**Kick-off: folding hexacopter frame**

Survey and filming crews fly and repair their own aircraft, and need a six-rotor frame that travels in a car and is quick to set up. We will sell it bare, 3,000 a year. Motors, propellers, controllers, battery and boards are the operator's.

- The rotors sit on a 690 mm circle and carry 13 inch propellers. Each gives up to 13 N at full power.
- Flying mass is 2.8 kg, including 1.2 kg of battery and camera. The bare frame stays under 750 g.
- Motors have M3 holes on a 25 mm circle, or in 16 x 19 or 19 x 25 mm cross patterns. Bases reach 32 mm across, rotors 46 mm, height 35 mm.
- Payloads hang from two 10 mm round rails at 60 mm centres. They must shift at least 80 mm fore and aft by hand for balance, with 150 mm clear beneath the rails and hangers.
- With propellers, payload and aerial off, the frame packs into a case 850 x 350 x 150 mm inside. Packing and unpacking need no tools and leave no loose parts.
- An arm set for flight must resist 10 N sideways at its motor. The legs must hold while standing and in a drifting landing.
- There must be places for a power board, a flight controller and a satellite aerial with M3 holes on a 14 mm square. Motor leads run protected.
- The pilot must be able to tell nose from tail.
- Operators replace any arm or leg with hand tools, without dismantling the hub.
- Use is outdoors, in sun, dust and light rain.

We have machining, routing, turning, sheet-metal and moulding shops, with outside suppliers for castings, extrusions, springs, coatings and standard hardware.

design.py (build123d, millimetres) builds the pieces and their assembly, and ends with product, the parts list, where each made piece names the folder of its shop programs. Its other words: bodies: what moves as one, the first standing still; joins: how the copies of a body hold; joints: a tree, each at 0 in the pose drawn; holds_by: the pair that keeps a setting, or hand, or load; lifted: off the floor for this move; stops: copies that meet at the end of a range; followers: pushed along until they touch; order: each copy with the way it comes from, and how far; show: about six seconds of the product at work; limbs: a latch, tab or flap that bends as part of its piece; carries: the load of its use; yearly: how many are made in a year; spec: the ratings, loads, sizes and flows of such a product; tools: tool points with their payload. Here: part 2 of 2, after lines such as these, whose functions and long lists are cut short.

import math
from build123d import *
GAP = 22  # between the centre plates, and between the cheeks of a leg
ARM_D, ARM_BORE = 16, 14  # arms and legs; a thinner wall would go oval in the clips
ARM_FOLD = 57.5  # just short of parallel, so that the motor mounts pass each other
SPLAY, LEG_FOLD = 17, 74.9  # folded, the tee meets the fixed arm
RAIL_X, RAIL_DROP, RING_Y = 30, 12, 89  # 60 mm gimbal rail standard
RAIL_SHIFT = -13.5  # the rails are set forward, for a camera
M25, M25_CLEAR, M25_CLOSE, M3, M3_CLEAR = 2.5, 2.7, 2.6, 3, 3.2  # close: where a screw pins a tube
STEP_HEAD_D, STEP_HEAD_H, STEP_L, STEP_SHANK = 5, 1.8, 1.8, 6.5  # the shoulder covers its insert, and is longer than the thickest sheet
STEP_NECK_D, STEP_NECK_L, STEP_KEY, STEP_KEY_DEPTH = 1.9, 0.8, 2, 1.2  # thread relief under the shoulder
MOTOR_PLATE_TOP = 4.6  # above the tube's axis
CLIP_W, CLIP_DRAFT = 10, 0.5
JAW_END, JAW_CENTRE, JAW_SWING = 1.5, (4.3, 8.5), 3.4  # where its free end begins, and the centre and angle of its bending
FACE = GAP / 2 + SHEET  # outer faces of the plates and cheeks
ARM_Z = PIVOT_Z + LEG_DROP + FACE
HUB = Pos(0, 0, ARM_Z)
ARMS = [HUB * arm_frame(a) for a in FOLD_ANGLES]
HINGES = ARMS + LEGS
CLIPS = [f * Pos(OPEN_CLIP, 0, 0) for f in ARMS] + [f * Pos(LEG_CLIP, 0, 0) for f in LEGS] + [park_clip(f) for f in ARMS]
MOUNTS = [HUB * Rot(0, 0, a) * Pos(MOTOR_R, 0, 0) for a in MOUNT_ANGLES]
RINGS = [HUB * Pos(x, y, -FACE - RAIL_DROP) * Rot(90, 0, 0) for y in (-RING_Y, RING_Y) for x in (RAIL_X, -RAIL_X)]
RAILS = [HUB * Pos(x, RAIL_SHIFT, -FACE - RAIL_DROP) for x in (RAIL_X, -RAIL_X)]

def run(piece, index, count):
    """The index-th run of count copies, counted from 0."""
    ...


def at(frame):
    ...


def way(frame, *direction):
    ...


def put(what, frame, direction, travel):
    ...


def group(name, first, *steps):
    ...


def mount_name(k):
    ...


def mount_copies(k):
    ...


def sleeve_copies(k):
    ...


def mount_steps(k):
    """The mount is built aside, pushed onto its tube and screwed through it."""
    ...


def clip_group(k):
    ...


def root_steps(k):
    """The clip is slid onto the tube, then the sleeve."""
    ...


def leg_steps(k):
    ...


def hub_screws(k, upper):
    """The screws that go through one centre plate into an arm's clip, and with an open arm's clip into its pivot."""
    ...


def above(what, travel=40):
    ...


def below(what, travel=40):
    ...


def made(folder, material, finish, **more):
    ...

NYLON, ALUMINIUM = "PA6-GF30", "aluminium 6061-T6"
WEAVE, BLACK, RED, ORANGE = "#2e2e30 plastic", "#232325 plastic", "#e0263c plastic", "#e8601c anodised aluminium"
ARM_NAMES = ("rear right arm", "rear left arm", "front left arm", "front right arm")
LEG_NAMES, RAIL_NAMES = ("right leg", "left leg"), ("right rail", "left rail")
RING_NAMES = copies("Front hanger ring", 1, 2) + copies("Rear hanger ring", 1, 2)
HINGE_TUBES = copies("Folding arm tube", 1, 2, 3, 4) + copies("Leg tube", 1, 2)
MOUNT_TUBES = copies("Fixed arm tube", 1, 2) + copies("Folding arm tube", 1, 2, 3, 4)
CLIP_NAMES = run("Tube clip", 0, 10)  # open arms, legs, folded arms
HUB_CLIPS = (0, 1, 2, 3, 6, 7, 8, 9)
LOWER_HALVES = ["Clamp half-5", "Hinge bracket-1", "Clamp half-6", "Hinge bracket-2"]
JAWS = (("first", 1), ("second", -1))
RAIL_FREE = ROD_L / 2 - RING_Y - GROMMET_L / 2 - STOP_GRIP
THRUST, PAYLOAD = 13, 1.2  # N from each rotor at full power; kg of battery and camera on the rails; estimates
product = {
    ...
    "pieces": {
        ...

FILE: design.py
        "Front hanger ring": made("hanger_ring", ALUMINIUM, ORANGE),
        "Rear hanger ring": made("hanger_ring", ALUMINIUM, "#202022 anodised aluminium"),
        "Standoff": made("standoff", ALUMINIUM, "aluminium"),
        "Hinge post": made("hinge_post", ALUMINIUM, "aluminium"),
        "Spacer": made("spacer", ALUMINIUM, ORANGE),
        "Stepped screw": made("stepped_screw", "bolt steel 23MnB4", "nickel",
                              threads=[{"male": True, "d": M25, "pitch": 0.45, "from": [0, 0, -STEP_L - STEP_NECK_L], "to": [0, 0, -STEP_SHANK]}]),
        **{name: {"bought": "INSERT M2.5x4"} for name in ("Pivot insert", "Clip insert", "Cross insert", "Skid insert", "Mount insert")},
        "Collar insert": {"bought": "INSERT M2.5x3"},
        **{name: {"bought": "ISO7380 M2.5x6", "finish": "stainless steel"} for name in ("Clip screw", "Motor plate screw", "Arm screw")},
        **{name: {"bought": "ISO7380 M3x6", "finish": "stainless steel"} for name in ("Standoff screw", "Post screw")},
        **{name: {"bought": "ISO4762 M2.5x22", "finish": "black zinc steel"} for name in ("Cross screw", "Collar screw")},
        **{name: {"bought": "ISO4762 M2.5x6", "finish": "black zinc steel"} for name in ("Ring screw", "Cheek screw")},
        "Clamp screw": {"bought": "ISO4762 M2.5x30", "finish": "black zinc steel"},
        "Spacer screw": {"bought": "ISO4762 M2.5x5", "finish": "black zinc steel"},
        "Skid screw": {"bought": "ISO4762 M2.5x16", "finish": "black zinc steel"},
        "Stop screw": {"bought": "ISO4762 M2.5x16", "finish": "black zinc steel"},
        "Leg clip screw": {"bought": "ISO4762 M2.5x6", "finish": "stainless steel"},
        "Collar washer": {"bought": "ISO7089 M2.5", "finish": "black zinc steel"},
        "Friction ring": {"bought": "ORING 6x1.5", "material": "rubber EPDM", "finish": "black rubber"},
    },
    "bodies": {
        "hub": ["Centre plate-1"],
        **{name: [HINGE_TUBES[k], *sleeve_copies(k), *mount_copies(k + 2)] for k, name in enumerate(ARM_NAMES)},
        **{name: [HINGE_TUBES[k + 4], *sleeve_copies(k + 4), f"Tee-{k + 1}", f"Skid-{k + 1}", f"Cross insert-{k + 7}", f"Cross screw-{k + 7}",
                  f"Skid insert-{k + 1}", f"Skid screw-{k + 1}", *run("Skid bumper", k, 2)] for k, name in enumerate(LEG_NAMES)},
        **{name: [f"Rail-{k + 1}", *run("Rail stop", k, 2), *run("Stop screw", k, 2)] for k, name in enumerate(RAIL_NAMES)},
    },
    "joins": [
        # The inserts are melted in, not pressed cold
        *[[n, f"Pivot sleeve-{k + 1}", "press"] for k in range(6) for n in (*run("Pivot insert", k, 2), f"Cross insert-{k + 1}")],
        *[[n, CLIP_NAMES[k], "press"] for k in range(10) for n in run("Clip insert", k, 4)],
        *[[n, mount_name(k), "press"] for k in range(6) for n in (*run("Mount insert", k, 4), f"Collar insert-{k + 1}")],
        *[[n, f"Tee-{k + 1}", "press"] for k in range(2) for n in (f"Cross insert-{k + 7}", f"Skid insert-{k + 1}")],
        # Pushed together by hand
        *[[n, f"Skid-{k + 1}", "press"] for k in range(2) for n in run("Skid bumper", k, 2)],
        *[[f"Grommet-{k + 1}", n, "snap"] for k, n in enumerate(RING_NAMES)],
    ],
    "joints": [
        # An arm is held open by one clip and folded by another; a leg is held down by its clip, and folded by its friction rings.
        *[{"name": f"{name} fold", "type": "hinge", "on": "hub", "moves": name, "at": at(HINGES[k]), "axis": way(HINGES[k], 0, 0, -1),
           "range": [0, ARM_FOLD if name in ARM_NAMES else LEG_FOLD], "lifted": name in LEG_NAMES,
           "holds_by": [f"clip {k + 1} first jaw", HINGE_TUBES[k]] if name in ARM_NAMES else [run("Friction ring", k, 2)[0], run("Hinge cheek", k - len(ARMS), 2)[0]]}
          for k, name in enumerate(ARM_NAMES + LEG_NAMES)],
        # A rail can also be twisted in its two grommets, and both hold it
        *[{"name": f"{name} slide", "type": "slide", "on": "hub", "moves": name, "at": at(RAILS[k]), "axis": [0, 1, 0],
           "range": [-RAIL_FREE - RAIL_SHIFT, RAIL_FREE - RAIL_SHIFT], "holds_by": [f"Grommet-{k + 1}", f"Rail-{k + 1}"]}
          for k, name in enumerate(RAIL_NAMES)],
    ],
    "stops": [
        *[{"joint": f"{name} fold", "at": 0, "between": [HINGE_TUBES[k], CLIP_NAMES[k]]} for k, name in enumerate(ARM_NAMES + LEG_NAMES)],
        *[{"joint": f"{name} fold", "at": ARM_FOLD, "between": [HINGE_TUBES[k], CLIP_NAMES[k + 6]]} for k, name in enumerate(ARM_NAMES)],
        *[{"joint": f"{name} fold", "at": LEG_FOLD, "between": [f"Tee-{k + 1}", f"Fixed arm tube-{k + 1}"]} for k, name in enumerate(LEG_NAMES)],
        # The rear stop ends a rail's way forward, the front stop its way back
        *[{"joint": f"{name} slide", "at": -RAIL_FREE - RAIL_SHIFT, "between": [f"Rail stop-{2 * k + 1}", f"Grommet-{k + 3}"]} for k, name in enumerate(RAIL_NAMES)],
        *[{"joint": f"{name} slide", "at": RAIL_FREE - RAIL_SHIFT, "between": [f"Rail stop-{2 * k + 2}", f"Grommet-{k + 1}"]} for k, name in enumerate(RAIL_NAMES)],
    ],
    "limbs": [{"name": f"clip {k + 1} {jaw} jaw", "of": CLIP_NAMES[k], "range": [0, JAW_SWING],
               "at": at(CLIPS[k] * Pos(0, JAW_CENTRE[0], s * JAW_CENTRE[1])), "axis": way(CLIPS[k], -s, 0, 0),
               "box": [[-CLIP_W, -ARM_D, min(s * ARM_D / 4, s * GAP)], [CLIP_W, JAW_END, max(s * ARM_D / 4, s * GAP)]]}
              for k in range(10) for jaw, s in JAWS],
    "followers": [{"joint": f"clip {k + 1} {jaw} jaw", "between": [f"clip {k + 1} {jaw} jaw", HINGE_TUBES[k % 6]], "toward": -1} for k in range(10) for jaw, _ in JAWS],
    "order": [
        {"put": ["Centre plate-1"]},
        *[step for k, n in enumerate(RING_NAMES) for step in (group(f"hanger {k + 1}", n, put(f"Grommet-{k + 1}", RINGS[k], (0, 0, 1), 12)), below(f"@hanger {k + 1}", 20))],
        above(run("Ring screw", 0, 8), 10),
        below(run("Hinge post", 0, 2), 20), above(run("Post screw", 0, 2), 10),
        above(run("Spacer", 0, 4), 15), below(run("Spacer screw", 0, 8)[1::2], 10), above("Board plate-1", 15), above(run("Spacer screw", 0, 8)[0::2], 10),
        # Each clip and each folding arm is screwed on while it is held
        *[step for k in range(6, 10) for step in (clip_group(k), above(f"@clip {k + 1}"), below(hub_screws(k, False), 30))],
        *[step for k, name in enumerate(ARM_NAMES)
          for step in (group(name, HINGE_TUBES[k], *root_steps(k), *mount_steps(k + 2)), above(f"@{name}"), below(hub_screws(k, False), 30))],
        # The clamp screws stand on the bench fixture, and pilot both halves and the upper plate; each fixed arm drops into the lower ones, its mount on a rest, and is pinned from below through an opening in the fixture
        below(run("Clamp screw", 0, 8)),
        above(LOWER_HALVES),
        *[step for k in range(2) for step in (group(f"fixed arm {k + 1}", MOUNT_TUBES[k], *mount_steps(k)), above(f"@fixed arm {k + 1}"))],
        below(run("Arm screw", 0, 2), 20),
        above(run("Clamp half", 0, 4)),
        group("upper plate", "Centre plate-2", above(run("Standoff", 0, 6), 10), below(run("Standoff screw", 0, 12)[1::2], 10)),
        above("@upper plate"), above([n for k in HUB_CLIPS for n in hub_screws(k, True)]),
        # Each strip is held while its two screws are turned into it from below
        above(run("Nut strip", 0, 4)),
        above("Deck-1", 20), above(run("Standoff screw", 0, 12)[0::2], 10),
        # Each leg goes on and comes off whole, by four screws; its cheeks cover the outer clamp's screws
        *leg_steps(0), *leg_steps(1),
        put(run("Rail", 0, 2), HUB, (0, -1, 0), 230),
        put(run("Rail stop", 0, 4)[0::2], HUB, (0, 1, 0), 15), put(run("Rail stop", 0, 4)[1::2], HUB, (0, -1, 0), 15),
        below(run("Stop screw", 0, 4), 20),
    ],
    "show": [
        {"move": {f"{name} fold": ARM_FOLD for name in ARM_NAMES}, "seconds": 1.3},
        {"move": {f"{name} fold": LEG_FOLD for name in LEG_NAMES}, "seconds": 1},
        {"move": {f"{name} fold": 0 for name in LEG_NAMES}, "seconds": 1},
        {"move": {f"{name} fold": 0 for name in ARM_NAMES}, "seconds": 1.3},
        {"move": {f"{name} slide": 50 for name in RAIL_NAMES}, "seconds": 0.7},
        {"move": {f"{name} slide": 0 for name in RAIL_NAMES}, "seconds": 0.7},
    ],
    "tools": [{"on": "Rail-1", "at": [RAIL_X, 0, ARM_Z - FACE - RAIL_DROP], "payload_kg": PAYLOAD}],
    "carries": [{"on": ["Rail-1", "Rail-2"], "newtons": round(PAYLOAD * 9.81)}],
    "spec": {
        "grams": 680,
        "use": "outdoor",
        "loads": [{"on": f"Motor plate-{k + 1}", "newtons": THRUST, "way": [0, 0, 1], "at": at(MOUNTS[k] * Pos(0, 0, MOTOR_PLATE_TOP))} for k in range(6)],
    },
}
